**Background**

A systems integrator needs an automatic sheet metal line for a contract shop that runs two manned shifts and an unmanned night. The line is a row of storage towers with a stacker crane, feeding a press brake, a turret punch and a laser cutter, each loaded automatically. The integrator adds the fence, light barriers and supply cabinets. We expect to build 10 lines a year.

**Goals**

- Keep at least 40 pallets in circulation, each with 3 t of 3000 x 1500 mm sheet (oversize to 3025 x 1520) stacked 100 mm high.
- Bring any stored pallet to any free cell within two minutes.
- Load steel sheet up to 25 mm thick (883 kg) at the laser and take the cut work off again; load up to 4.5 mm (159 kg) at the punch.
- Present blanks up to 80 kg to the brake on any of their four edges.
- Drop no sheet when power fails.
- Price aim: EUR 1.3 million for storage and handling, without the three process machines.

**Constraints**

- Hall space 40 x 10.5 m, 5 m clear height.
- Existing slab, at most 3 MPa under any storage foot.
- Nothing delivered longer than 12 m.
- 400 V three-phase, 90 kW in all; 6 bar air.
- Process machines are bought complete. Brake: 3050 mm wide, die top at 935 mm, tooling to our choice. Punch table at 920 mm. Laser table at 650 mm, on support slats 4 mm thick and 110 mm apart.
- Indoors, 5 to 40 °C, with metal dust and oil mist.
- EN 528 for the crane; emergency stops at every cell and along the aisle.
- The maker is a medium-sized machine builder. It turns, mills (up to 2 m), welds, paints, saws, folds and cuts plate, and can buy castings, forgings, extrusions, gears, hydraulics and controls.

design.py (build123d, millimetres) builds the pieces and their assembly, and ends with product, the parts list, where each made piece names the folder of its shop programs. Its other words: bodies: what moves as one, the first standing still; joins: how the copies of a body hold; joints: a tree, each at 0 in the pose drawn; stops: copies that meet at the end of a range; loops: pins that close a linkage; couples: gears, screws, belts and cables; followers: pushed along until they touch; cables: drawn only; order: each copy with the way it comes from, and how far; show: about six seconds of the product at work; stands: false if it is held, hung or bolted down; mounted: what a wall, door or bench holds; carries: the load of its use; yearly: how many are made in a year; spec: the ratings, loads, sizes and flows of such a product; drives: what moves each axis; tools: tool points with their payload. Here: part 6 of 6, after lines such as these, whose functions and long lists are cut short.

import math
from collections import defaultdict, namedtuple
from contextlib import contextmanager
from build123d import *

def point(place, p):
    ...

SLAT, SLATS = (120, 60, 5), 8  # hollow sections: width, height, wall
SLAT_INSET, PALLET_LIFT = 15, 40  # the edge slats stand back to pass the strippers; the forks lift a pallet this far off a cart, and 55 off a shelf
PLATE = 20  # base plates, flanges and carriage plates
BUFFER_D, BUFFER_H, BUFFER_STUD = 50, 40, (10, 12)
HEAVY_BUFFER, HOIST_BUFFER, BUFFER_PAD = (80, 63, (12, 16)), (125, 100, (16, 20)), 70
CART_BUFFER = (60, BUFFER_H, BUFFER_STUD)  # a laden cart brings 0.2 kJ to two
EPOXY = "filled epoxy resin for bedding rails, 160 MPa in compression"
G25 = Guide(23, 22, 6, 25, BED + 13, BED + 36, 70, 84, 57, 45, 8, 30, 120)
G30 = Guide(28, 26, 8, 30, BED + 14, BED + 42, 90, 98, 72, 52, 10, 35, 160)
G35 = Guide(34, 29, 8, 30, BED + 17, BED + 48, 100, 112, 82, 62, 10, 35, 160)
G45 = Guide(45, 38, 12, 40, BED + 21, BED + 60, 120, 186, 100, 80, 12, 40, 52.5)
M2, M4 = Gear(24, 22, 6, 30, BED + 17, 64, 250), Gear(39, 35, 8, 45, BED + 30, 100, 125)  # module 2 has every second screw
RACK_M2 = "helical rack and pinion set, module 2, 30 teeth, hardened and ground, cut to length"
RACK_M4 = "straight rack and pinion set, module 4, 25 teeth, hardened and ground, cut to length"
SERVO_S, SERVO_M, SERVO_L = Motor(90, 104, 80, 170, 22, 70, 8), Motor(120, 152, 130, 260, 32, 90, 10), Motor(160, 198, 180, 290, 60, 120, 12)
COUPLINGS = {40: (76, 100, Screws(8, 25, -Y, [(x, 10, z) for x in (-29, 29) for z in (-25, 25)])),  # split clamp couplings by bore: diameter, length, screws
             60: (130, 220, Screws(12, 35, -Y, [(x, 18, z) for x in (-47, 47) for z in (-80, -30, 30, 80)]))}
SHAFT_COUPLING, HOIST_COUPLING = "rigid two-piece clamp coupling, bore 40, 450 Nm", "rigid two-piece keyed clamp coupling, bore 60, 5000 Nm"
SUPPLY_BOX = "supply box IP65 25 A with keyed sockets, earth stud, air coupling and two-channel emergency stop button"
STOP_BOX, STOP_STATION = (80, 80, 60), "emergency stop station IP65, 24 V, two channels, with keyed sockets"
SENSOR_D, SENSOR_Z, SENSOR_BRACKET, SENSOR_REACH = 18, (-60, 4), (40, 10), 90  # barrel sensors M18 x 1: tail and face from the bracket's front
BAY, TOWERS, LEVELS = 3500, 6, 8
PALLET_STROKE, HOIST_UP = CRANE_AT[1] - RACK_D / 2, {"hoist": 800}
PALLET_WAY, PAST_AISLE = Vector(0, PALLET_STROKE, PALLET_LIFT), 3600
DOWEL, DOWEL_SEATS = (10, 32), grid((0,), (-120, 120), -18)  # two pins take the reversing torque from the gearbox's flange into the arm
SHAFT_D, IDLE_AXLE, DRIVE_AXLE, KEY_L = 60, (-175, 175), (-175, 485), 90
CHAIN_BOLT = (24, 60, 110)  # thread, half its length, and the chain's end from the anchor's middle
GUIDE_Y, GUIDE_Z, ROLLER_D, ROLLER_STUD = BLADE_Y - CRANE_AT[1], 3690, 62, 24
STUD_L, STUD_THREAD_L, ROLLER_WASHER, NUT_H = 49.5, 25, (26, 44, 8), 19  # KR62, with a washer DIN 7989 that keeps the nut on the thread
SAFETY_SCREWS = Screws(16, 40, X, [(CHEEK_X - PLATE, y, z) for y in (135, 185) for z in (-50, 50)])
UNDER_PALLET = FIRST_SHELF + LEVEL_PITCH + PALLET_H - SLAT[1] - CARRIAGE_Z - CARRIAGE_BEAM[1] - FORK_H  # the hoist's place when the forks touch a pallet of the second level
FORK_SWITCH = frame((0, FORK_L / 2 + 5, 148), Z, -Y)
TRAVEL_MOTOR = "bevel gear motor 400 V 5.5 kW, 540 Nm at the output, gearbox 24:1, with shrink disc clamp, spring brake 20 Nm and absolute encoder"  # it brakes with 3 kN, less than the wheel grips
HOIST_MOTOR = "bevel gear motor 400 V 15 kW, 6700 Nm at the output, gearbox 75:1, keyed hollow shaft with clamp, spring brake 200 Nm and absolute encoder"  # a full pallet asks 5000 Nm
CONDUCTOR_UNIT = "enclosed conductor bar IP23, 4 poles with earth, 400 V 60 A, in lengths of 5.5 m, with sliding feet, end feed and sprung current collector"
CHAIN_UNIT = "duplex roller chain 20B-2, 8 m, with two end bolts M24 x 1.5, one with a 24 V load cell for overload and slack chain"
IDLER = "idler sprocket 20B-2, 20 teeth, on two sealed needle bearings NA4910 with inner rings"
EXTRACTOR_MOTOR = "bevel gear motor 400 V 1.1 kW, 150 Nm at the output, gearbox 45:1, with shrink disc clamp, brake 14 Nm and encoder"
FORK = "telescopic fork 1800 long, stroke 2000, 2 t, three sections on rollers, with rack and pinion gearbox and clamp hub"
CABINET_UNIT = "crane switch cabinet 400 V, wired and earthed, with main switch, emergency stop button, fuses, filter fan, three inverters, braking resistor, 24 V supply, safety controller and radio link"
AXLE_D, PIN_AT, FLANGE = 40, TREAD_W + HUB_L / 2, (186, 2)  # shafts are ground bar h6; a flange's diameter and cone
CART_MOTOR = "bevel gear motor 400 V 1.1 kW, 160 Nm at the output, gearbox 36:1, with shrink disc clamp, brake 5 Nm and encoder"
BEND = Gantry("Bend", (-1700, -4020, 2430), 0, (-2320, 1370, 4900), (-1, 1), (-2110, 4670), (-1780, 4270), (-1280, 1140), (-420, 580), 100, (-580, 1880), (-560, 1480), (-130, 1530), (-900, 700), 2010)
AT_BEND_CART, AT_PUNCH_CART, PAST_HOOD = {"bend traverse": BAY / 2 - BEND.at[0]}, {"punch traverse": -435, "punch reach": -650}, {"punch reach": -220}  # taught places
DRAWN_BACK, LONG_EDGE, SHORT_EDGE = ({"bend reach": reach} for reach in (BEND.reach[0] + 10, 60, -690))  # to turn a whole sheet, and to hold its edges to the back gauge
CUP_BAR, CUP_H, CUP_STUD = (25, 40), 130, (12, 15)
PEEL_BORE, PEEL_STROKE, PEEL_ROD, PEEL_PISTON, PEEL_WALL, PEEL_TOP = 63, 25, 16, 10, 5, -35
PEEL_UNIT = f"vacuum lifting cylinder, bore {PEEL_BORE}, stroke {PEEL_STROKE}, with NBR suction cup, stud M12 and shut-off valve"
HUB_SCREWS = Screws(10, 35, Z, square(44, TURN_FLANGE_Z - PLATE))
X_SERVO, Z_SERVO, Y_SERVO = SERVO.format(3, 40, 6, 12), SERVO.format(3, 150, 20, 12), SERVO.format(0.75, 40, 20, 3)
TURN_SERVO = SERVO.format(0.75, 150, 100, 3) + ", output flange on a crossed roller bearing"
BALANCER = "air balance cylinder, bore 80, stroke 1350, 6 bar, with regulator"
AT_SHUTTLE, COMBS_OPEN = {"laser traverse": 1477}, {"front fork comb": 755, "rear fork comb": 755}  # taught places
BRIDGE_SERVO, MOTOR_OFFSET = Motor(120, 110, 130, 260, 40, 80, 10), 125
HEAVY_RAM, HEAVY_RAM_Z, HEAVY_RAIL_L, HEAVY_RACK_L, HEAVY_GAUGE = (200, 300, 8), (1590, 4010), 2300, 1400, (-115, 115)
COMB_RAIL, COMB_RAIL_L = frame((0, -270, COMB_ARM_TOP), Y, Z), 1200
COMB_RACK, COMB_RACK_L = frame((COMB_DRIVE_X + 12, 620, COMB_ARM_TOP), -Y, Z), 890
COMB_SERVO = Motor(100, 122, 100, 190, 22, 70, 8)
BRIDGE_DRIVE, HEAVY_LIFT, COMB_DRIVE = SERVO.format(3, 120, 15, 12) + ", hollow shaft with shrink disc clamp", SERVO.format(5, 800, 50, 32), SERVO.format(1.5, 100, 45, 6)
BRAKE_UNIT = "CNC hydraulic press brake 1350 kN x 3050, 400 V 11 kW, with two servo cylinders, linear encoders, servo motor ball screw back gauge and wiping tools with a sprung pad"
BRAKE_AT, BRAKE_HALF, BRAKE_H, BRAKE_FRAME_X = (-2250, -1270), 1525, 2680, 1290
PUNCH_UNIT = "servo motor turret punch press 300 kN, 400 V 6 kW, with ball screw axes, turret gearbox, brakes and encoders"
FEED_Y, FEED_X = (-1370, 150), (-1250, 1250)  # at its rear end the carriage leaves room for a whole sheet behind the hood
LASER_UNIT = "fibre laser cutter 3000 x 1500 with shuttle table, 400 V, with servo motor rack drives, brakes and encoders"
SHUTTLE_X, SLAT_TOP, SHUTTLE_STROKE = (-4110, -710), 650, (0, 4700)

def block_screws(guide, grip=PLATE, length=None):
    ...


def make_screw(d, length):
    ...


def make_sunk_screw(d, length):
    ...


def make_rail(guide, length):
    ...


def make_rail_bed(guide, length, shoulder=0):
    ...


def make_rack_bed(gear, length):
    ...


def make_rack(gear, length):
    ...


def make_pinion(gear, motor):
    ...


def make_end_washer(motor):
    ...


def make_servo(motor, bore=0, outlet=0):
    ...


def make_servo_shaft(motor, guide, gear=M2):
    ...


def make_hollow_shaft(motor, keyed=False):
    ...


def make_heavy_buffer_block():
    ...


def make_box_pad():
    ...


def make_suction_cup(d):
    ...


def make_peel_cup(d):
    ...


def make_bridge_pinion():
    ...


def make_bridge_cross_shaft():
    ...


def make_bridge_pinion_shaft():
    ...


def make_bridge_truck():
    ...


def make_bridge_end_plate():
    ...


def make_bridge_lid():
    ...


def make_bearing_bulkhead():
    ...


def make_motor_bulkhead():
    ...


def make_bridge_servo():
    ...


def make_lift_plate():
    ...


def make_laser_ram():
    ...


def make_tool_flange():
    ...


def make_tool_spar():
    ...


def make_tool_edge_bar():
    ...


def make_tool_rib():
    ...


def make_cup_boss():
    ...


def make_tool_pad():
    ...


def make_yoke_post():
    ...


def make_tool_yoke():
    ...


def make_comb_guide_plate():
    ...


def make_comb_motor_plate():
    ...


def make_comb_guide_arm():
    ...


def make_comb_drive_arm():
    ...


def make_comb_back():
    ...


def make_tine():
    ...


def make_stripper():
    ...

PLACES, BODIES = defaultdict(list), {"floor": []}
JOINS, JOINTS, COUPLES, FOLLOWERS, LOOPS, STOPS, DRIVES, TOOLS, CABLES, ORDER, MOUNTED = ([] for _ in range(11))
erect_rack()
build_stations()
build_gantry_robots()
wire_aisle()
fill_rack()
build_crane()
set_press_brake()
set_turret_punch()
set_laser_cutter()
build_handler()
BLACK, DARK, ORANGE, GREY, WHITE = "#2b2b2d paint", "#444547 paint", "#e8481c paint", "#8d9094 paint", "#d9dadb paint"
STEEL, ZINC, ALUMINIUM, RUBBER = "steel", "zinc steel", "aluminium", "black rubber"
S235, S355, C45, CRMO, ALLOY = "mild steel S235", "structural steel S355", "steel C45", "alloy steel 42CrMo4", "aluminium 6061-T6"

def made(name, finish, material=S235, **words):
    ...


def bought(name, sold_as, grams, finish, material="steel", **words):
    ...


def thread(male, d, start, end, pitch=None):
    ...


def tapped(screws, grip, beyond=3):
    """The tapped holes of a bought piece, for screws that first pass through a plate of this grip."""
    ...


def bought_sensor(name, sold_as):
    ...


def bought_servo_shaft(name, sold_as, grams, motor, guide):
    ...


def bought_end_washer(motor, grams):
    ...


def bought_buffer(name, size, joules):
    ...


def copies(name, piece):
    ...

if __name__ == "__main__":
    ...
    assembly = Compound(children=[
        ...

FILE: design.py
        *copies("Bearing bulkhead", make_bearing_bulkhead()),  # Bearing bulkhead
        *copies("Motor bulkhead", make_motor_bulkhead()),  # Motor bulkhead
        *copies("Bridge truck", make_bridge_truck()),  # Bridge truck
        *copies("Bridge end plate", make_bridge_end_plate()),  # Bridge end plate
        *copies("Lift plate", make_lift_plate()),  # Lift plate
        *copies("Laser lift servo", make_servo(SERVO_L)),  # Laser lift servo
        *copies("Laser lift servo shaft", make_servo_shaft(SERVO_L, G35, M4)),  # Laser lift servo shaft
        *copies("Pinion 100 bore 60", make_pinion(M4, SERVO_L)),  # Pinion 100 bore 60
        *copies("End washer 66", make_end_washer(SERVO_L)),  # End washer 66
        *copies("Bridge servo", make_bridge_servo()),  # Bridge servo
        *copies("Bridge hollow shaft", make_hollow_shaft(BRIDGE_SERVO)),  # Bridge hollow shaft
        *copies("Bridge cross shaft", make_bridge_cross_shaft()),  # Bridge cross shaft
        *copies("Bridge pinion shaft", make_bridge_pinion_shaft()),  # Bridge pinion shaft
        *copies("Bridge pinion", make_bridge_pinion()),  # Bridge pinion
        *copies("Bridge lid", make_bridge_lid()),  # Bridge lid
        *copies("Laser ram", make_laser_ram()),  # Laser ram
        *copies("Tool flange", make_tool_flange()),  # Tool flange
        *copies("Heavy buffer block", make_heavy_buffer_block()),  # Heavy buffer block
        *copies("Laser Z rail", make_rail(G35, HEAVY_RAIL_L)),  # Laser Z rail
        *copies("Laser Z rail bed", make_rail_bed(G35, HEAVY_RAIL_L)),  # Laser Z rail bed
        *copies("Laser Z rack", make_rack(M4, HEAVY_RACK_L)),  # Laser Z rack
        *copies("Laser Z rack bed", make_rack_bed(M4, HEAVY_RACK_L)),  # Laser Z rack bed
        *copies("Tool edge bar", make_tool_edge_bar()),  # Tool edge bar
        *copies("Tool spar", make_tool_spar()),  # Tool spar
        *copies("Tool rib", make_tool_rib()),  # Tool rib
        *copies("Cup boss", make_cup_boss()),  # Cup boss
        *copies("Tool pad", make_tool_pad()),  # Tool pad
        *copies("Box pad", make_box_pad()),  # Box pad
        *copies("Yoke post", make_yoke_post()),  # Yoke post
        *copies("Tool yoke", make_tool_yoke()),  # Tool yoke
        *copies("Comb guide plate", make_comb_guide_plate()),  # Comb guide plate
        *copies("Comb motor plate", make_comb_motor_plate()),  # Comb motor plate
        *copies("Stripper", make_stripper()),  # Stripper
        *copies("Suction cup 150", make_suction_cup(150)),  # Suction cup 150
        *copies("Peel cup 150", make_peel_cup(150)),  # Peel cup 150
        *copies("Comb back", make_comb_back()),  # Comb back
        *copies("Tine", make_tine()),  # Tine
        *copies("Comb guide arm", make_comb_guide_arm()),  # Comb guide arm
        *copies("Comb drive arm", make_comb_drive_arm()),  # Comb drive arm
        *copies("Comb rail", make_rail(G25, COMB_RAIL_L)),  # Comb rail
        *copies("Comb rail bed", make_rail_bed(G25, COMB_RAIL_L)),  # Comb rail bed
        *copies("Comb rack", make_rack(M2, COMB_RACK_L)),  # Comb rack
        *copies("Comb rack bed", make_rack_bed(M2, COMB_RACK_L)),  # Comb rack bed
        *copies("Comb servo", make_servo(COMB_SERVO)),  # Comb servo
        *copies("Comb servo shaft", make_servo_shaft(COMB_SERVO, G25)),  # Comb servo shaft
        *copies("Screw M6x12", make_screw(6, 12)),  # Screw M6x12
        *copies("Screw M6x25", make_screw(6, 25)),  # Screw M6x25
        *copies("Screw M6x30", make_screw(6, 30)),  # Screw M6x30
        *copies("Screw M8x25", make_screw(8, 25)),  # Screw M8x25
        *copies("Screw M8x30", make_screw(8, 30)),  # Screw M8x30
        *copies("Screw M8x35", make_screw(8, 35)),  # Screw M8x35
        *copies("Screw M8x45", make_screw(8, 45)),  # Screw M8x45
        *copies("Screw M10x16", make_screw(10, 16)),  # Screw M10x16
        *copies("Screw M10x25", make_screw(10, 25)),  # Screw M10x25
        *copies("Screw M10x35", make_screw(10, 35)),  # Screw M10x35
        *copies("Screw M10x80", make_screw(10, 80)),  # Screw M10x80
        *copies("Screw M12x30", make_screw(12, 30)),  # Screw M12x30
        *copies("Screw M12x35", make_screw(12, 35)),  # Screw M12x35
        *copies("Screw M12x40", make_screw(12, 40)),  # Screw M12x40
        *copies("Screw M14x35", make_screw(14, 35)),  # Screw M14x35
        *copies("Screw M16x35", make_screw(16, 35)),  # Screw M16x35
        *copies("Screw M16x40", make_screw(16, 40)),  # Screw M16x40
        *copies("Screw M16x55", make_screw(16, 55)),  # Screw M16x55
        *copies("Sunk screw M8x20", make_sunk_screw(8, 20)),  # Sunk screw M8x20
        *copies("Sunk screw M12x30", make_sunk_screw(12, 30)),  # Sunk screw M12x30
    ])

product = {
    "name": "Flexible sheet metal line: storage towers, stacker crane and three gantry robots",
    "yearly": 10,
    "pieces": {
        **made("Rack post", BLACK),
        **made("Runner", BLACK, S355),
        **made("Runner stop", BLACK),
        **made("Rung", BLACK),
        **made("Rack base plate", BLACK),
        **made("End post cap", BLACK),
        **bought("Anchor", "wedge anchor M20 x 200 with nut and washer", 240, ZINC),
        **made("Post cap", BLACK),
        **made("Top tie", BLACK),
        **made("Cross tie", BLACK),
        **made("Foot tie", BLACK),
        **made("Top rail", BLACK),
        **made("Top rail cap", BLACK),
        **made("Top guide bar", BLACK),
        **made("Station foot", BLACK),
        **made("Short station leg", BLACK),
        **made("Cart rail", BLACK, S355),
        **made("Running bar", BLACK, S355),
        **made("Cart rail cap", BLACK),
        **made("Tube cap 100", BLACK),
        **made("Rail spreader", BLACK),
        **made("Cart trough", BLACK),
        **made("Buffer block", BLACK, S355),
        **made("Sensor bracket", BLACK),
        **bought("Buffer", "rubber buffer 50 x 40 with stud M10", 130, RUBBER, material="rubber NR", threads=[thread(True, BUFFER_STUD[0], (0, 0, 0), (0, 0, -BUFFER_STUD[1]))]),
        **bought_buffer("Cart buffer", CART_BUFFER, 125),
        **made("Cart tie", BLACK),
        **made("Cart side", BLACK),
        **made("Cart bearing plate", BLACK),
        **made("Cart saddle", BLACK),
        **made("Cart fender", BLACK),
        **made("Pallet stop", BLACK),
        **made("Cart chain arm", BLACK),
        **bought("Grommet", "push-in grommet for a hole of 25 and a cable of 12", 5, RUBBER, "rubber EPDM"),
        **made("Cart motor plate", BLACK),
        **made("Cart axle", STEEL, CRMO),
        **made("Cart drive shaft", STEEL, C45),
        **bought("Shaft coupling", SHAFT_COUPLING, 1200, "blackened steel", threads=tapped(COUPLINGS[AXLE_D][2], 11)),
        **bought("Shaft coupling cap", SHAFT_COUPLING, 1150, "blackened steel"),
        **bought("Flange bearing 40", "sealed flange bearing unit UCF208 with concentric clamp collar", 1500, GREY),
        **bought("Bearing inner ring 40", "sealed flange bearing unit UCF208 with concentric clamp collar", 400, STEEL),
        **made("Cart wheel", STEEL, CRMO),
        **made("Plain cart wheel", STEEL, CRMO),
        **bought("Cross pin", "spring pin ISO 8752 10 x 70", 28, STEEL),
        **bought("Cart gearmotor", CART_MOTOR, 34000, GREY),
        **bought("Cart hollow shaft", CART_MOTOR, 3500, STEEL),
        **made("Pallet end", ORANGE),
        **made("Pallet slat", ORANGE),
        **made("Pallet edge slat", ORANGE),
        **bought("Junction box", "junction box IP65 with fused terminals 25 A, keyed hybrid sockets and a fieldbus I/O module 24 V", 1800, DARK),
        **bought_sensor("Cart distance sensor", "laser distance sensor M18 x 1, 24 V, range 4 m"),
        **made("Station leg", BLACK),
        **made("Station guard", BLACK),
        **made("Station front bar", BLACK),
        **made("Long cart rail", BLACK, S355),
        **made("Long running bar", BLACK, S355),
        **made("Long station guard", BLACK),
        **made("Leg base plate", BLACK),
        **made("Bend gantry leg", BLACK),
        **made("Foot gusset", BLACK),
        **made("Foot cover", BLACK),
        **made("Leg flange", BLACK),
        **bought("Trunk bush", "cable bush for a hole of 25", 3, RUBBER, "rubber EPDM"),
        **bought("Supply box", SUPPLY_BOX, 1800, DARK),
        **bought("Stop button", SUPPLY_BOX, 30, "red plastic", "PA6"),
        **bought("Stop box", STOP_STATION, 450, DARK),
        **bought("Stop box button", STOP_STATION, 30, "red plastic", "PA6"),
        **made("Bend beam first half", BLACK, S355),
        **made("Bend beam second half", BLACK, S355),
        **made("Beam head", BLACK),
        **made("Head flange", BLACK),
        **made("Head cover", BLACK),
        **made("Absorber block", BLACK, S355),
        **bought("Shock absorber", "hydraulic shock absorber 45, stroke 75, 1.1 kJ, with rear flange", 2000, "blackened steel"),
        **bought("Beam bush", "cable bush for a hole of 60", 6, RUBBER, "rubber EPDM"),
        **bought("Bend X rail", "profile rail HGR30, size 30, butt-jointed to 6780", 30300, STEEL),
        **bought("Bend X rack", RACK_M2, 27800, STEEL),
        **bought("Guide block 30", "flanged guide block HGW30 for profile rail size 30, with wipers", 1090, STEEL, threads=tapped(block_screws(G30), PLATE)),
        **made("Bend ram", ORANGE, S355),
        **made("Ram foot", ORANGE),
        **made("Striker", ORANGE),
        **made("Orange buffer block", ORANGE, S355, folder="buffer_block"),
        **bought("Bend Z rail", "profile rail HGR25, size 25, 2200 long", 7060, STEEL),
        **bought("Bend Z rack", RACK_M2, 9000, "blackened steel"),
        **bought("Guide block 25", "flanged guide block HGW25 for profile rail size 25, with wipers", 600, STEEL, threads=tapped(block_screws(G25), PLATE)),
        **made("Carriage apron", ORANGE),
        **made("Carriage top plate", ORANGE),
        **made("Cover post", ORANGE),
        **made("Carriage cover", ORANGE),
        **made("Cylinder bracket", ORANGE),
        **bought("Lift servo", Z_SERVO, 26000, BLACK),
        **bought_servo_shaft("Lift servo shaft", Z_SERVO, 1050, SERVO_M, G25),
        **bought("Pinion 64 bore 32", RACK_M2, 620, STEEL),
        **bought_end_washer(SERVO_M, 85),
        **bought("Traverse servo", X_SERVO, 24000, BLACK),
        **bought_servo_shaft("Traverse servo shaft", X_SERVO, 1100, SERVO_M, G30),
        **bought("Balance cylinder", BALANCER, 12000, ALUMINIUM, "aluminium"),
        **bought("Balance piston rod", BALANCER, 8200, "chrome", threads=[thread(True, 16, (0, 0, 0), (0, 0, -PLATE))]),
        **made("Bend arm", ORANGE),
        **bought("Bend arm rail", "profile rail HGR25, size 25, 2040 long", 6550, STEEL),
        **bought("Bend arm rack", RACK_M2, 6810, STEEL),
        **made("Wrist plate", ORANGE),
        **bought("Vacuum pump", "vacuum pump 250 L/min, 0.55 kW, with built-in drive for a 560 V DC bus, tank, filter, check valve, valves, pressure switch and sheet sensor input", 6000, BLACK, "aluminium"),
        **bought("Wrist servo", TURN_SERVO, 10500, BLACK),
        **bought("Wrist flange", TURN_SERVO, 4500, STEEL, threads=tapped(HUB_SCREWS, PLATE)),
        **made("Gripper hub", ORANGE, ALLOY),
        **made("Gripper bar", ORANGE, ALLOY),
        **bought("Suction cup 60", "suction cup 60, NBR, on a sprung stem M12 with shut-off valve", 190, "#3a3a3c plastic", threads=[thread(True, CUP_STUD[0], (0, 0, 0), (0, 0, CUP_STUD[1]))]),
        **bought("Arm servo", Y_SERVO, 7500, BLACK),
        **bought_servo_shaft("Arm servo shaft", Y_SERVO, 600, SERVO_S, G25),
        **bought("Pinion 64 bore 22", RACK_M2, 690, STEEL),
        **bought_end_washer(SERVO_S, 30),
        **made("Punch gantry leg", BLACK),
        **made("Punch gantry post", BLACK),
        **made("Post lid", BLACK),
        **made("Punch beam second half", BLACK, S355),
        **made("Post bracket", BLACK),
        **made("Punch beam first half", BLACK, S355),
        **made("Beam end cap", BLACK),
        **bought("Punch X rail", "profile rail HGR30, size 30, butt-jointed to 5730", 25600, STEEL),
        **bought("Punch X rack", RACK_M2, 23500, STEEL),
        **made("Punch ram", ORANGE, S355),
        **bought("Punch Z rail", "profile rail HGR25, size 25, 1930 long", 6200, STEEL),
        **bought("Punch Z rack", RACK_M2, 7900, "blackened steel"),
        **made("Punch arm", ORANGE),
        **bought("Punch arm rail", "profile rail HGR25, size 25, 1540 long", 4940, STEEL),
        **bought("Punch arm rack", RACK_M2, 4760, STEEL),
        **made("Cup frame plate", ORANGE, ALLOY),
        **made("Cup frame spar", ORANGE, ALLOY),
        **made("Pump pad", ORANGE, ALLOY),
        **made("Cup frame rib", ORANGE, ALLOY),
        **bought("Suction cup 100", "suction cup 100, NBR, on a sprung stem M12 with shut-off valve", 380, "#3a3a3c plastic", threads=[thread(True, CUP_STUD[0], (0, 0, 0), (0, 0, CUP_STUD[1]))]),
        **bought("Peel cylinder", PEEL_UNIT, 260, ALUMINIUM, "aluminium", threads=[thread(True, CUP_STUD[0], (0, 0, 0), (0, 0, CUP_STUD[1]))]),
        **bought("Peel cup 100", PEEL_UNIT, 280, "#3a3a3c plastic"),
        **bought("Sheet probe", "double sheet sensor 24 V on a sprung stem M12", 400, STEEL, threads=[thread(True, CUP_STUD[0], (0, 0, 0), (0, 0, CUP_STUD[1]))]),
        **made("Rail sole", BLACK),
        **made("Floor rail", STEEL, S355),
        **bought("Conductor bar", CONDUCTOR_UNIT, 8200, "dark grey plastic", material="PVC"),
        **bought("Conductor", CONDUCTOR_UNIT, 1370, "copper", material="copper"),
        **bought("Conductor end cap", CONDUCTOR_UNIT, 150, "dark grey plastic", material="PVC"),
        **made("Crane buffer block", BLACK, S355),
        **made("Limit cam", BLACK),
        **bought("Crane buffer", "hydraulic shock absorber 64, stroke 150, 5.1 kJ, with front flange", 6000, "blackened steel"),
        **bought("Reflector", "reflector 120 x 120 on its bracket", 260, ALUMINIUM, "aluminium"),
        **bought("Distance laser", "laser distance sensor 24 V, range 40 m, repeats within 1 mm, with fieldbus", 600, DARK, "aluminium"),
        **bought_sensor("Proximity switch", "inductive safety proximity switch M18 x 1, 24 V, two channels, flush, range 8 mm"),
        **bought_sensor("Light sensor", "photoelectric sensor M18 x 1, 24 V, with background suppression"),
        **made("Sill web", BLACK),
        **made("Sill cover", BLACK),
        **made("Sill diaphragm", BLACK),
        **made("Sill end plate", BLACK),
        **made("Mast seat", BLACK),
        **made("Hoist bracket", BLACK),
        **made("Torque boss", BLACK),
        **made("Crane idle axle", STEEL, CRMO),
        **bought("Crane wheel", "double-flanged crane wheel 315, 42CrMo4 with hardened tread, keyed taper clamp bush 60", 48000, STEEL),
        **bought("Key", "parallel key DIN 6885 A 18 x 11 x 90", 135, STEEL),
        **bought("Flange bearing 60", "sealed spherical roller flange bearing unit, UCF212 sizes, with concentric clamp collar", 3600, GREY),
        **bought("Bearing inner ring 60", "sealed spherical roller flange bearing unit, UCF212 sizes, with concentric clamp collar", 900, STEEL),
        **made("Crane drive axle", STEEL, CRMO),
        **made("Travel motor plate", BLACK),
        **bought("Torque bush", "bonded rubber bush 16 x 40 x 32 with steel sleeves", 130, "blackened steel"),
        "Dowel pin": {"bought": "ISO2338 {}x{}".format(*DOWEL)},
        **bought("Diamond pin", "diamond locating dowel pin 10 x 32, hardened and ground, with a press-fit shank", 15, STEEL),
        **bought("Travel gearmotor", TRAVEL_MOTOR, 92000, GREY),
        **bought("Travel hollow shaft", TRAVEL_MOTOR, 5000, STEEL),
        **bought("Hoist coupling", HOIST_COUPLING, 8600, GREY, threads=tapped(COUPLINGS[SHAFT_D][2], 19)),
        **bought("Hoist coupling cap", HOIST_COUPLING, 8100, GREY),
        **bought("Drive sprocket", "sprocket 20B-2, 20 teeth, keyed taper clamp bush 60", 12500, STEEL),
        **made("Hoist shaft left", STEEL, CRMO),
        **made("Hoist shaft right", STEEL, CRMO),
        **bought("Hoist gearmotor", HOIST_MOTOR, 235000, GREY),
        **bought("Hoist hollow shaft", HOIST_MOTOR, 6000, STEEL),
        **bought_buffer("Hoist buffer", HOIST_BUFFER, 1700),
        **bought_buffer("Heavy buffer", HEAVY_BUFFER, 400),
        **made("Head beam", BLACK, S355),
        **made("Mast", BLACK, S355),
        **made("Mast foot", BLACK),
        **made("Tube cap 200", BLACK),
        **made("Sprocket lug", BLACK),
        **made("Guide arm", BLACK),
        **made("Guide arm flange", BLACK),
        **made("Rail shoulder", BLACK, S355),
        **made("Catch bar", BLACK, S355),
        **bought("Mast rail", "roller profile rail RGR45, size 45, 3540 long", 35300, STEEL),
        **bought("Guide block 45", "long roller guide block RGW45 for profile rail size 45, with wipers", 4400, STEEL, threads=tapped(block_screws(G45), PLATE)),
        **bought("Head sprocket", IDLER, 12500, "blackened steel"),
        **bought("Sprocket inner ring", IDLER, 500, STEEL),
        **made("Sprocket pin", STEEL, CRMO),
        **made("Pin end plate", BLACK),
        **made("Roller plate", BLACK),
        **bought("Top guide roller", "sealed track roller KR62, 62 x 29, stud M24 x 1.5", 780, STEEL, threads=[thread(True, ROLLER_STUD, (0, 0, STUD_THREAD_L - STUD_L), (0, 0, -STUD_L), 1.5)]),
        **bought("Roller washer", "thick washer DIN 7989, 26 x 44 x 8", 60, ZINC),
        **bought("Roller nut", "prevailing torque lock nut M24 x 1.5", 100, ZINC, threads=[thread(False, ROLLER_STUD, (0, 0, 0), (0, 0, -NUT_H), 1.5)]),
        **bought("Current collector", CONDUCTOR_UNIT, 1200, "black plastic", material="PA6"),
        **made("Carriage beam", ORANGE, S355),
        **made("Carriage cheek", ORANGE, S355),
        **made("Chain anchor", ORANGE, S355),
        **made("Buffer pad", ORANGE, S355),
        **bought("Safety gear", "wedge safety gear for a bar of 16, 5 t, acting both ways, set by springs and held open by a 24 V magnet", 14000, GREY, threads=tapped(SAFETY_SCREWS, PLATE)),
        **bought("Chain bolt", CHAIN_UNIT, 1300, "blackened steel", threads=[thread(True, CHAIN_BOLT[0], (0, 0, CHAIN_BOLT[1]), (0, 0, -CHAIN_BOLT[1]), 1.5)]),
        **bought("Load cell bolt", CHAIN_UNIT, 1300, "blackened steel", threads=[thread(True, CHAIN_BOLT[0], (0, 0, CHAIN_BOLT[1]), (0, 0, -CHAIN_BOLT[1]), 1.5)]),
        **bought("Chain nut", "prevailing torque lock nut M24 x 1.5", 100, ZINC, threads=[thread(False, CHAIN_BOLT[0], (0, 0, 0), (0, 0, -NUT_H), 1.5)]),
        **made("Extractor motor plate", ORANGE),
        **made("Extractor shaft", STEEL, C45),
        **bought("Extractor gearmotor", EXTRACTOR_MOTOR, 34000, GREY),
        **bought("Extractor hollow shaft", EXTRACTOR_MOTOR, 3500, STEEL),
        **bought("Fork base", FORK, 95000, GREY, threads=[thread(False, SENSOR_D, *[point(FORK_SWITCH, (0, 0, z)) for z in (-SENSOR_BRACKET[1], SENSOR_Z[1])], 1)]),
        **bought("Fork pinion", FORK, 900, STEEL),
        **bought("Fork middle section", FORK, 75000, STEEL),
        **bought("Fork top section", FORK, 70000, ORANGE),
        **made("Thrust bar", ORANGE),
        **made("Block shim", STEEL),
        **bought("Crane cabinet", CABINET_UNIT, 48000, GREY),
        **bought("Inverter", CABINET_UNIT, 7000, "black plastic"),
        **bought("Safety controller", CABINET_UNIT, 2500, "yellow plastic"),
        **bought("Seal washer", "bonded seal washer M10, 10.7 x 18 x 1.5, steel with NBR lip", 2, ZINC),
        **bought("Cabinet door", CABINET_UNIT, 14000, GREY),
        **bought("Cabinet stop button", CABINET_UNIT, 30, "red plastic", "PA6"),
        **made("Machine foot", BLACK),
        **bought("Press brake frame", BRAKE_UNIT, 7_200_000, DARK),
        **bought("Left cylinder cover", BRAKE_UNIT, 60_000, BLACK),
        **bought("Right cylinder cover", BRAKE_UNIT, 60_000, BLACK),
        **bought("Press brake apron", BRAKE_UNIT, 90_000, ORANGE),
        **bought("Press brake die", BRAKE_UNIT, 160_000, WHITE),

        **bought("Back gauge", BRAKE_UNIT, 80_000, BLACK),
        **bought("Back gauge servo", BRAKE_UNIT, 12_000, BLACK),
        **bought("Back gauge screw", BRAKE_UNIT, 8_000, STEEL),
        **bought("Press brake pump", BRAKE_UNIT, 120_000, GREY),
        **bought("Press brake cabinet", BRAKE_UNIT, 50_000, DARK),
        **bought("Press brake ram", BRAKE_UNIT, 1_400_000, ORANGE),
        **bought("Press brake punch", BRAKE_UNIT, 200_000, WHITE),
        **bought("Press brake pad", BRAKE_UNIT, 110_000, WHITE),
        **bought("Press brake cylinder", BRAKE_UNIT, 250_000, GREY),
        **bought("Press brake piston", BRAKE_UNIT, 55_000, "chrome"),
        **bought("Punch press frame", PUNCH_UNIT, 12_700_000, BLACK),
        **bought("Punch press hood", PUNCH_UNIT, 400_000, DARK),
        **bought("Left punch panel", PUNCH_UNIT, 80_000, ORANGE),
        **bought("Right punch panel", PUNCH_UNIT, 80_000, ORANGE),
        **bought("Punch press cabinet", PUNCH_UNIT, 250_000, DARK),
        **bought("Punch press table", PUNCH_UNIT, 1_500_000, "#66676a paint"),
        **bought("Sheet carriage", PUNCH_UNIT, 700_000, ORANGE),
        **bought("Punch press servo", PUNCH_UNIT, 20_000, BLACK),
        **bought("Carriage ball screw", PUNCH_UNIT, 29_000, STEEL),
        **bought("Feed bearing", PUNCH_UNIT, 6_500, "blackened steel"),
        **bought("Feed bearing inner ring", PUNCH_UNIT, 700, STEEL),
        **bought("Punch press geared servo", PUNCH_UNIT, 30_000, BLACK),
        **bought("Sheet clamps", PUNCH_UNIT, 70_000, BLACK),
        **bought("Clamp ball screw", PUNCH_UNIT, 45_000, STEEL),
        **bought("Turret drive shaft", PUNCH_UNIT, 130_000, STEEL),
        **bought("Upper turret", PUNCH_UNIT, 850_000, STEEL),
        **bought("Lower turret", PUNCH_UNIT, 780_000, STEEL),
        **bought("Ram servo", PUNCH_UNIT, 300_000, GREY),
        **bought("Crankshaft", PUNCH_UNIT, 50_000, STEEL),
        **bought("Connecting rod", PUNCH_UNIT, 11_000, "dark red paint"),
        **bought("Striker ram", PUNCH_UNIT, 12_000, STEEL),
        **bought("Punch tool", PUNCH_UNIT, 2_700, STEEL),
        **bought("Laser bed", LASER_UNIT, 4_000_000, BLACK),
        **bought("Laser cabin", LASER_UNIT, 900_000, DARK),
        **bought("Laser roof", LASER_UNIT, 350_000, ORANGE),
        **bought("Laser window", LASER_UNIT, 12_000, "#f2582a plastic", "acrylic"),
        **bought("Laser skirt", LASER_UNIT, 100_000, ORANGE),
        **bought("Laser control pendant", LASER_UNIT, 40_000, BLACK),
        **bought("Shuttle table", LASER_UNIT, 1_100_000, "#1c1c1e paint"),
        **bought("Laser cutter servo", LASER_UNIT, 12_000, BLACK),
        **bought("Laser cutter pinion", LASER_UNIT, 3_500, STEEL),
        **bought("Laser girder", LASER_UNIT, 350_000, ALUMINIUM, "aluminium"),
        **bought("Laser slide", LASER_UNIT, 35_000, DARK, "aluminium"),
        **bought("Cutting head", LASER_UNIT, 20_000, GREY, "aluminium"),
        **made("Handler foot", BLACK),
        **made("Handler post", BLACK),
        **made("Handler long beam", BLACK, S355),
        **made("Handler short beam", BLACK, S355),
        **made("Long floor tie", BLACK),
        **made("Short floor tie", BLACK),
        **bought("Handler rail", "profile rail HGR35, size 35, butt-jointed to 5740", 36000, "blackened steel"),
        **bought("Guide block 35", "flanged guide block HGW35 for profile rail size 35, with wipers", 1560, STEEL, threads=tapped(block_screws(G35), PLATE, 8)),
        **made("Cross floor tie", BLACK),
        **bought("Handler rack", RACK_M4, 49400, "blackened steel"),
        **made("Handler end tie", BLACK),
        **made("Cable trough", BLACK),
        **made("Bridge bottom", ORANGE),
        **made("Bridge side", ORANGE),
        **made("Bridge ram side", ORANGE),
        **made("Bearing bulkhead", ORANGE),
        **made("Motor bulkhead", ORANGE),
        **made("Bridge truck", ORANGE),
        **made("Bridge end plate", ORANGE),
        **made("Lift plate", ORANGE),
        **bought("Laser lift servo", HEAVY_LIFT, 56000, BLACK),
        **bought_servo_shaft("Laser lift servo shaft", HEAVY_LIFT, 3300, SERVO_L, G35),
        **bought("Pinion 100 bore 60", RACK_M4, 2100, STEEL),
        **bought_end_washer(SERVO_L, 220),
        **bought("Bridge servo", BRIDGE_DRIVE, 31000, BLACK),
        **bought("Bridge hollow shaft", BRIDGE_DRIVE, 3000, STEEL),
        **made("Bridge cross shaft", STEEL, C45),
        **made("Bridge pinion shaft", STEEL, C45),
        **bought("Bridge pinion", RACK_M4, 2800, STEEL),
        **made("Bridge lid", ORANGE),
        **made("Laser ram", ORANGE, S355),
        **made("Tool flange", ORANGE),
        **made("Heavy buffer block", ORANGE, S355),
        **bought("Laser Z rail", "profile rail HGR35, size 35, 2300 long", 14500, STEEL),
        **bought("Laser Z rack", RACK_M4, 15000, "blackened steel"),
        **made("Tool edge bar", ORANGE),
        **made("Tool spar", ORANGE, S355),
        **made("Tool rib", ORANGE),
        **made("Cup boss", ORANGE),
        **made("Tool pad", ORANGE),
        **made("Box pad", ORANGE),
        **made("Yoke post", ORANGE),
        **made("Tool yoke", ORANGE),
        **made("Comb guide plate", ORANGE),
        **made("Comb motor plate", ORANGE),
        **made("Stripper", ORANGE, S355),
        **bought("Peel cup 150", PEEL_UNIT, 480, "#3a3a3c plastic"),
        **bought("Suction cup 150", "suction cup 150, NBR, on a sprung stem M12 with shut-off valve", 680, "#3a3a3c plastic", threads=[thread(True, CUP_STUD[0], (0, 0, 0), (0, 0, CUP_STUD[1]))]),
        **made("Comb back", ORANGE, S355),
        **made("Tine", GREY, S355),
        **made("Comb guide arm", ORANGE, S355),
        **made("Comb drive arm", ORANGE),
        **bought("Comb rail", "profile rail HGR25, size 25, 1200 long", 3850, STEEL),
        **bought("Comb rack", RACK_M2, 3650, STEEL),
        **bought("Comb servo", COMB_DRIVE, 11000, BLACK),
        **bought_servo_shaft("Comb servo shaft", COMB_DRIVE, 600, COMB_SERVO, G25),
        **{name: {"bought": EPOXY, "finish": "dark grey plastic", "material": "epoxy resin"} for name in PLACES if name.endswith(("rail bed", "rack bed"))},
        **{name: {"bought": name.replace("Screw", "ISO4762")} for name in PLACES if name.startswith("Screw M")},
        **{name: {"bought": name.replace("Sunk screw", "ISO10642")} for name in PLACES if name.startswith("Sunk screw M")},
    },
    "bodies": BODIES,
    "joins": JOINS,
    "joints": JOINTS,
    "stops": STOPS,
    "loops": LOOPS,
    "couples": COUPLES,
    "followers": FOLLOWERS,
    "drives": DRIVES,
    "tools": TOOLS,
    # Supply, from each cell's cabinet, which is left out: the cables end at the supply boxes, the carts' boxes and the conductor bar's end feed.
    #   400 V 3~ 60 A, conductor bar: collector, crane cabinet, one inverter with a brake output each for hoist (15 kW), travel (5.5 kW) and extractor (1.1 kW); 43 A in all.
    #   24 V DC 10 A, crane cabinet: distance laser and travel limit switch on the safety controller; through the lift carriage's box the hoist limit switch,
    #     forks' home switch, shelf and overhang sensors, both load cells, and both safety gears, which drop on overspeed or a slack chain and for service; 4 A in all.
    #   400 V 3~ 4 A, one cabinet inverter for each cart (1.1 kW): box on its rail, rolling loop, gear motor. The box's I/O module reads the cart's distance sensor.
    #   560 V DC 25 A, trunk of each robot; each servo and vacuum pump has its drive built in; 21 A at most.
    #     Light gantries: the carriage's box feeds traverse, lift and arm servo; the outlets of arm and wrist servo pass it on to the pump.
    #     Laser handler: the bridge's box feeds traverse, lift and the tool's box, and that both combs and the pump.
    #   24 V DC 10 A, cores of the same cables: brakes (4 A), encoders and I/O modules (1 A), vacuum valves, pressure switches and sheet probes (1 A).
    #   6 bar air, a line in each trunk: the balance cylinders.
    #   Stop buttons in front of each cell, behind the handler, along the aisle and on the crane open two channels to every drive's safe torque off; brakes close, vacuum holds.
    # The process machines' own mains leads, the cable clips, and the links of the energy chains round the rolling loops are left out
    "cables": CABLES,
    "order": ORDER,
    "show": [
        # Fetch: the crane runs to tower four, the loaders go to their pallets, and the lower carts take finished parts in
        {"move": {"crane travel": -2 * BAY, "hoist": UNDER_PALLET, **AT_BEND_CART, **AT_PUNCH_CART, "laser traverse": -2863, "bend cart": -150,
                  "laser upper cart": 110, "punch lower cart": 1940, "laser lower cart": 2620, "shuttle": SHUTTLE_STROKE[1], "turret": 360}, "seconds": 1.6},
        {"move": {"extractor": -PALLET_STROKE / 2, "bend reach": 690, **COMBS_OPEN, "sheet feed Y": -900, "sheet feed X": 600,
                  "cutting X": 1200, "cutting Y": 500, "cutting Z": -60}, "seconds": 0.8},
        # Pick a sheet, while punch and laser finish the last one; the forks lift a pallet out
        {"move": {"bend lift": -205, "punch lift": -695, "laser lift": -245, "punching crank": 720, "cutting X": 0, "cutting Y": -500}, "seconds": 0.7},
        {"move": {"extractor": 0, "hoist": UNDER_PALLET + PALLET_LIFT, "buffer pallet 4b out": round(PALLET_WAY.length, 1), "bend lift": 250, "bend reach": -100,
                  "punch peel cup": PEEL_STROKE, "laser peel cup": PEEL_STROKE, "punch lift": -300, **PAST_HOOD, "laser lift": 0, "sheet feed Y": FEED_Y[1], "sheet feed X": 0, "cutting Z": 0}, "seconds": 0.7},
        {"move": {"front fork comb": 0, "rear fork comb": 0, "shuttle": 0, "bending stroke": 100, "back gauge": 200}, "seconds": 0.9},
        # Carry it to the machine, and load
        {"move": {"extractor": -PALLET_STROKE / 2, "hoist": UNDER_PALLET, "buffer pallet 4b out": 0, "bend traverse": BRAKE_AT[0] - BEND.at[0], "punch traverse": 2900, **AT_SHUTTLE,
                  "bend cart": 1750, "punch upper cart": 250, "back gauge": 0}, "seconds": 1.6},
        {"move": {"extractor": 0, "hoist": UNDER_PALLET - 20, **LONG_EDGE, "bend lift": 170, "punch lift": -770, **COMBS_OPEN}, "seconds": 0.7},
        # Bend a long edge, turn the blank, and bend a short one
        {"move": {"punch reach": -125, "bending stroke": -95}, "seconds": 0.4},
        {"move": {"punch lift": -823, "bending stroke": 100, "bend lift": 250, "laser lift": -645}, "seconds": 0.5},
        {"move": {**DRAWN_BACK, "punch peel cup": 0, "laser peel cup": 0}, "seconds": 0.5},
        {"move": {"gripper turn": 90, "crane travel": -5 * BAY, "hoist": 1930}, "seconds": 1.2},
        {"move": {**SHORT_EDGE, "bend lift": 170}, "seconds": 0.3},
        {"move": {"bending stroke": -95}, "seconds": 0.4},
    ],
    "carries": [{"on": [f"Pallet slat-{k + 1}" for k in range(len(PLACES["Pallet slat"]))][2 - SLATS:], "newtons": 29_400}],  # 3 t on a shelf
    # The fence, gates and light barriers that the line needs on site are left out
    "stands": False,
    "mounted": MOUNTED,
    "spec": {"grams": 80_000_000, "volts": 400, "watts": 90_000},
}
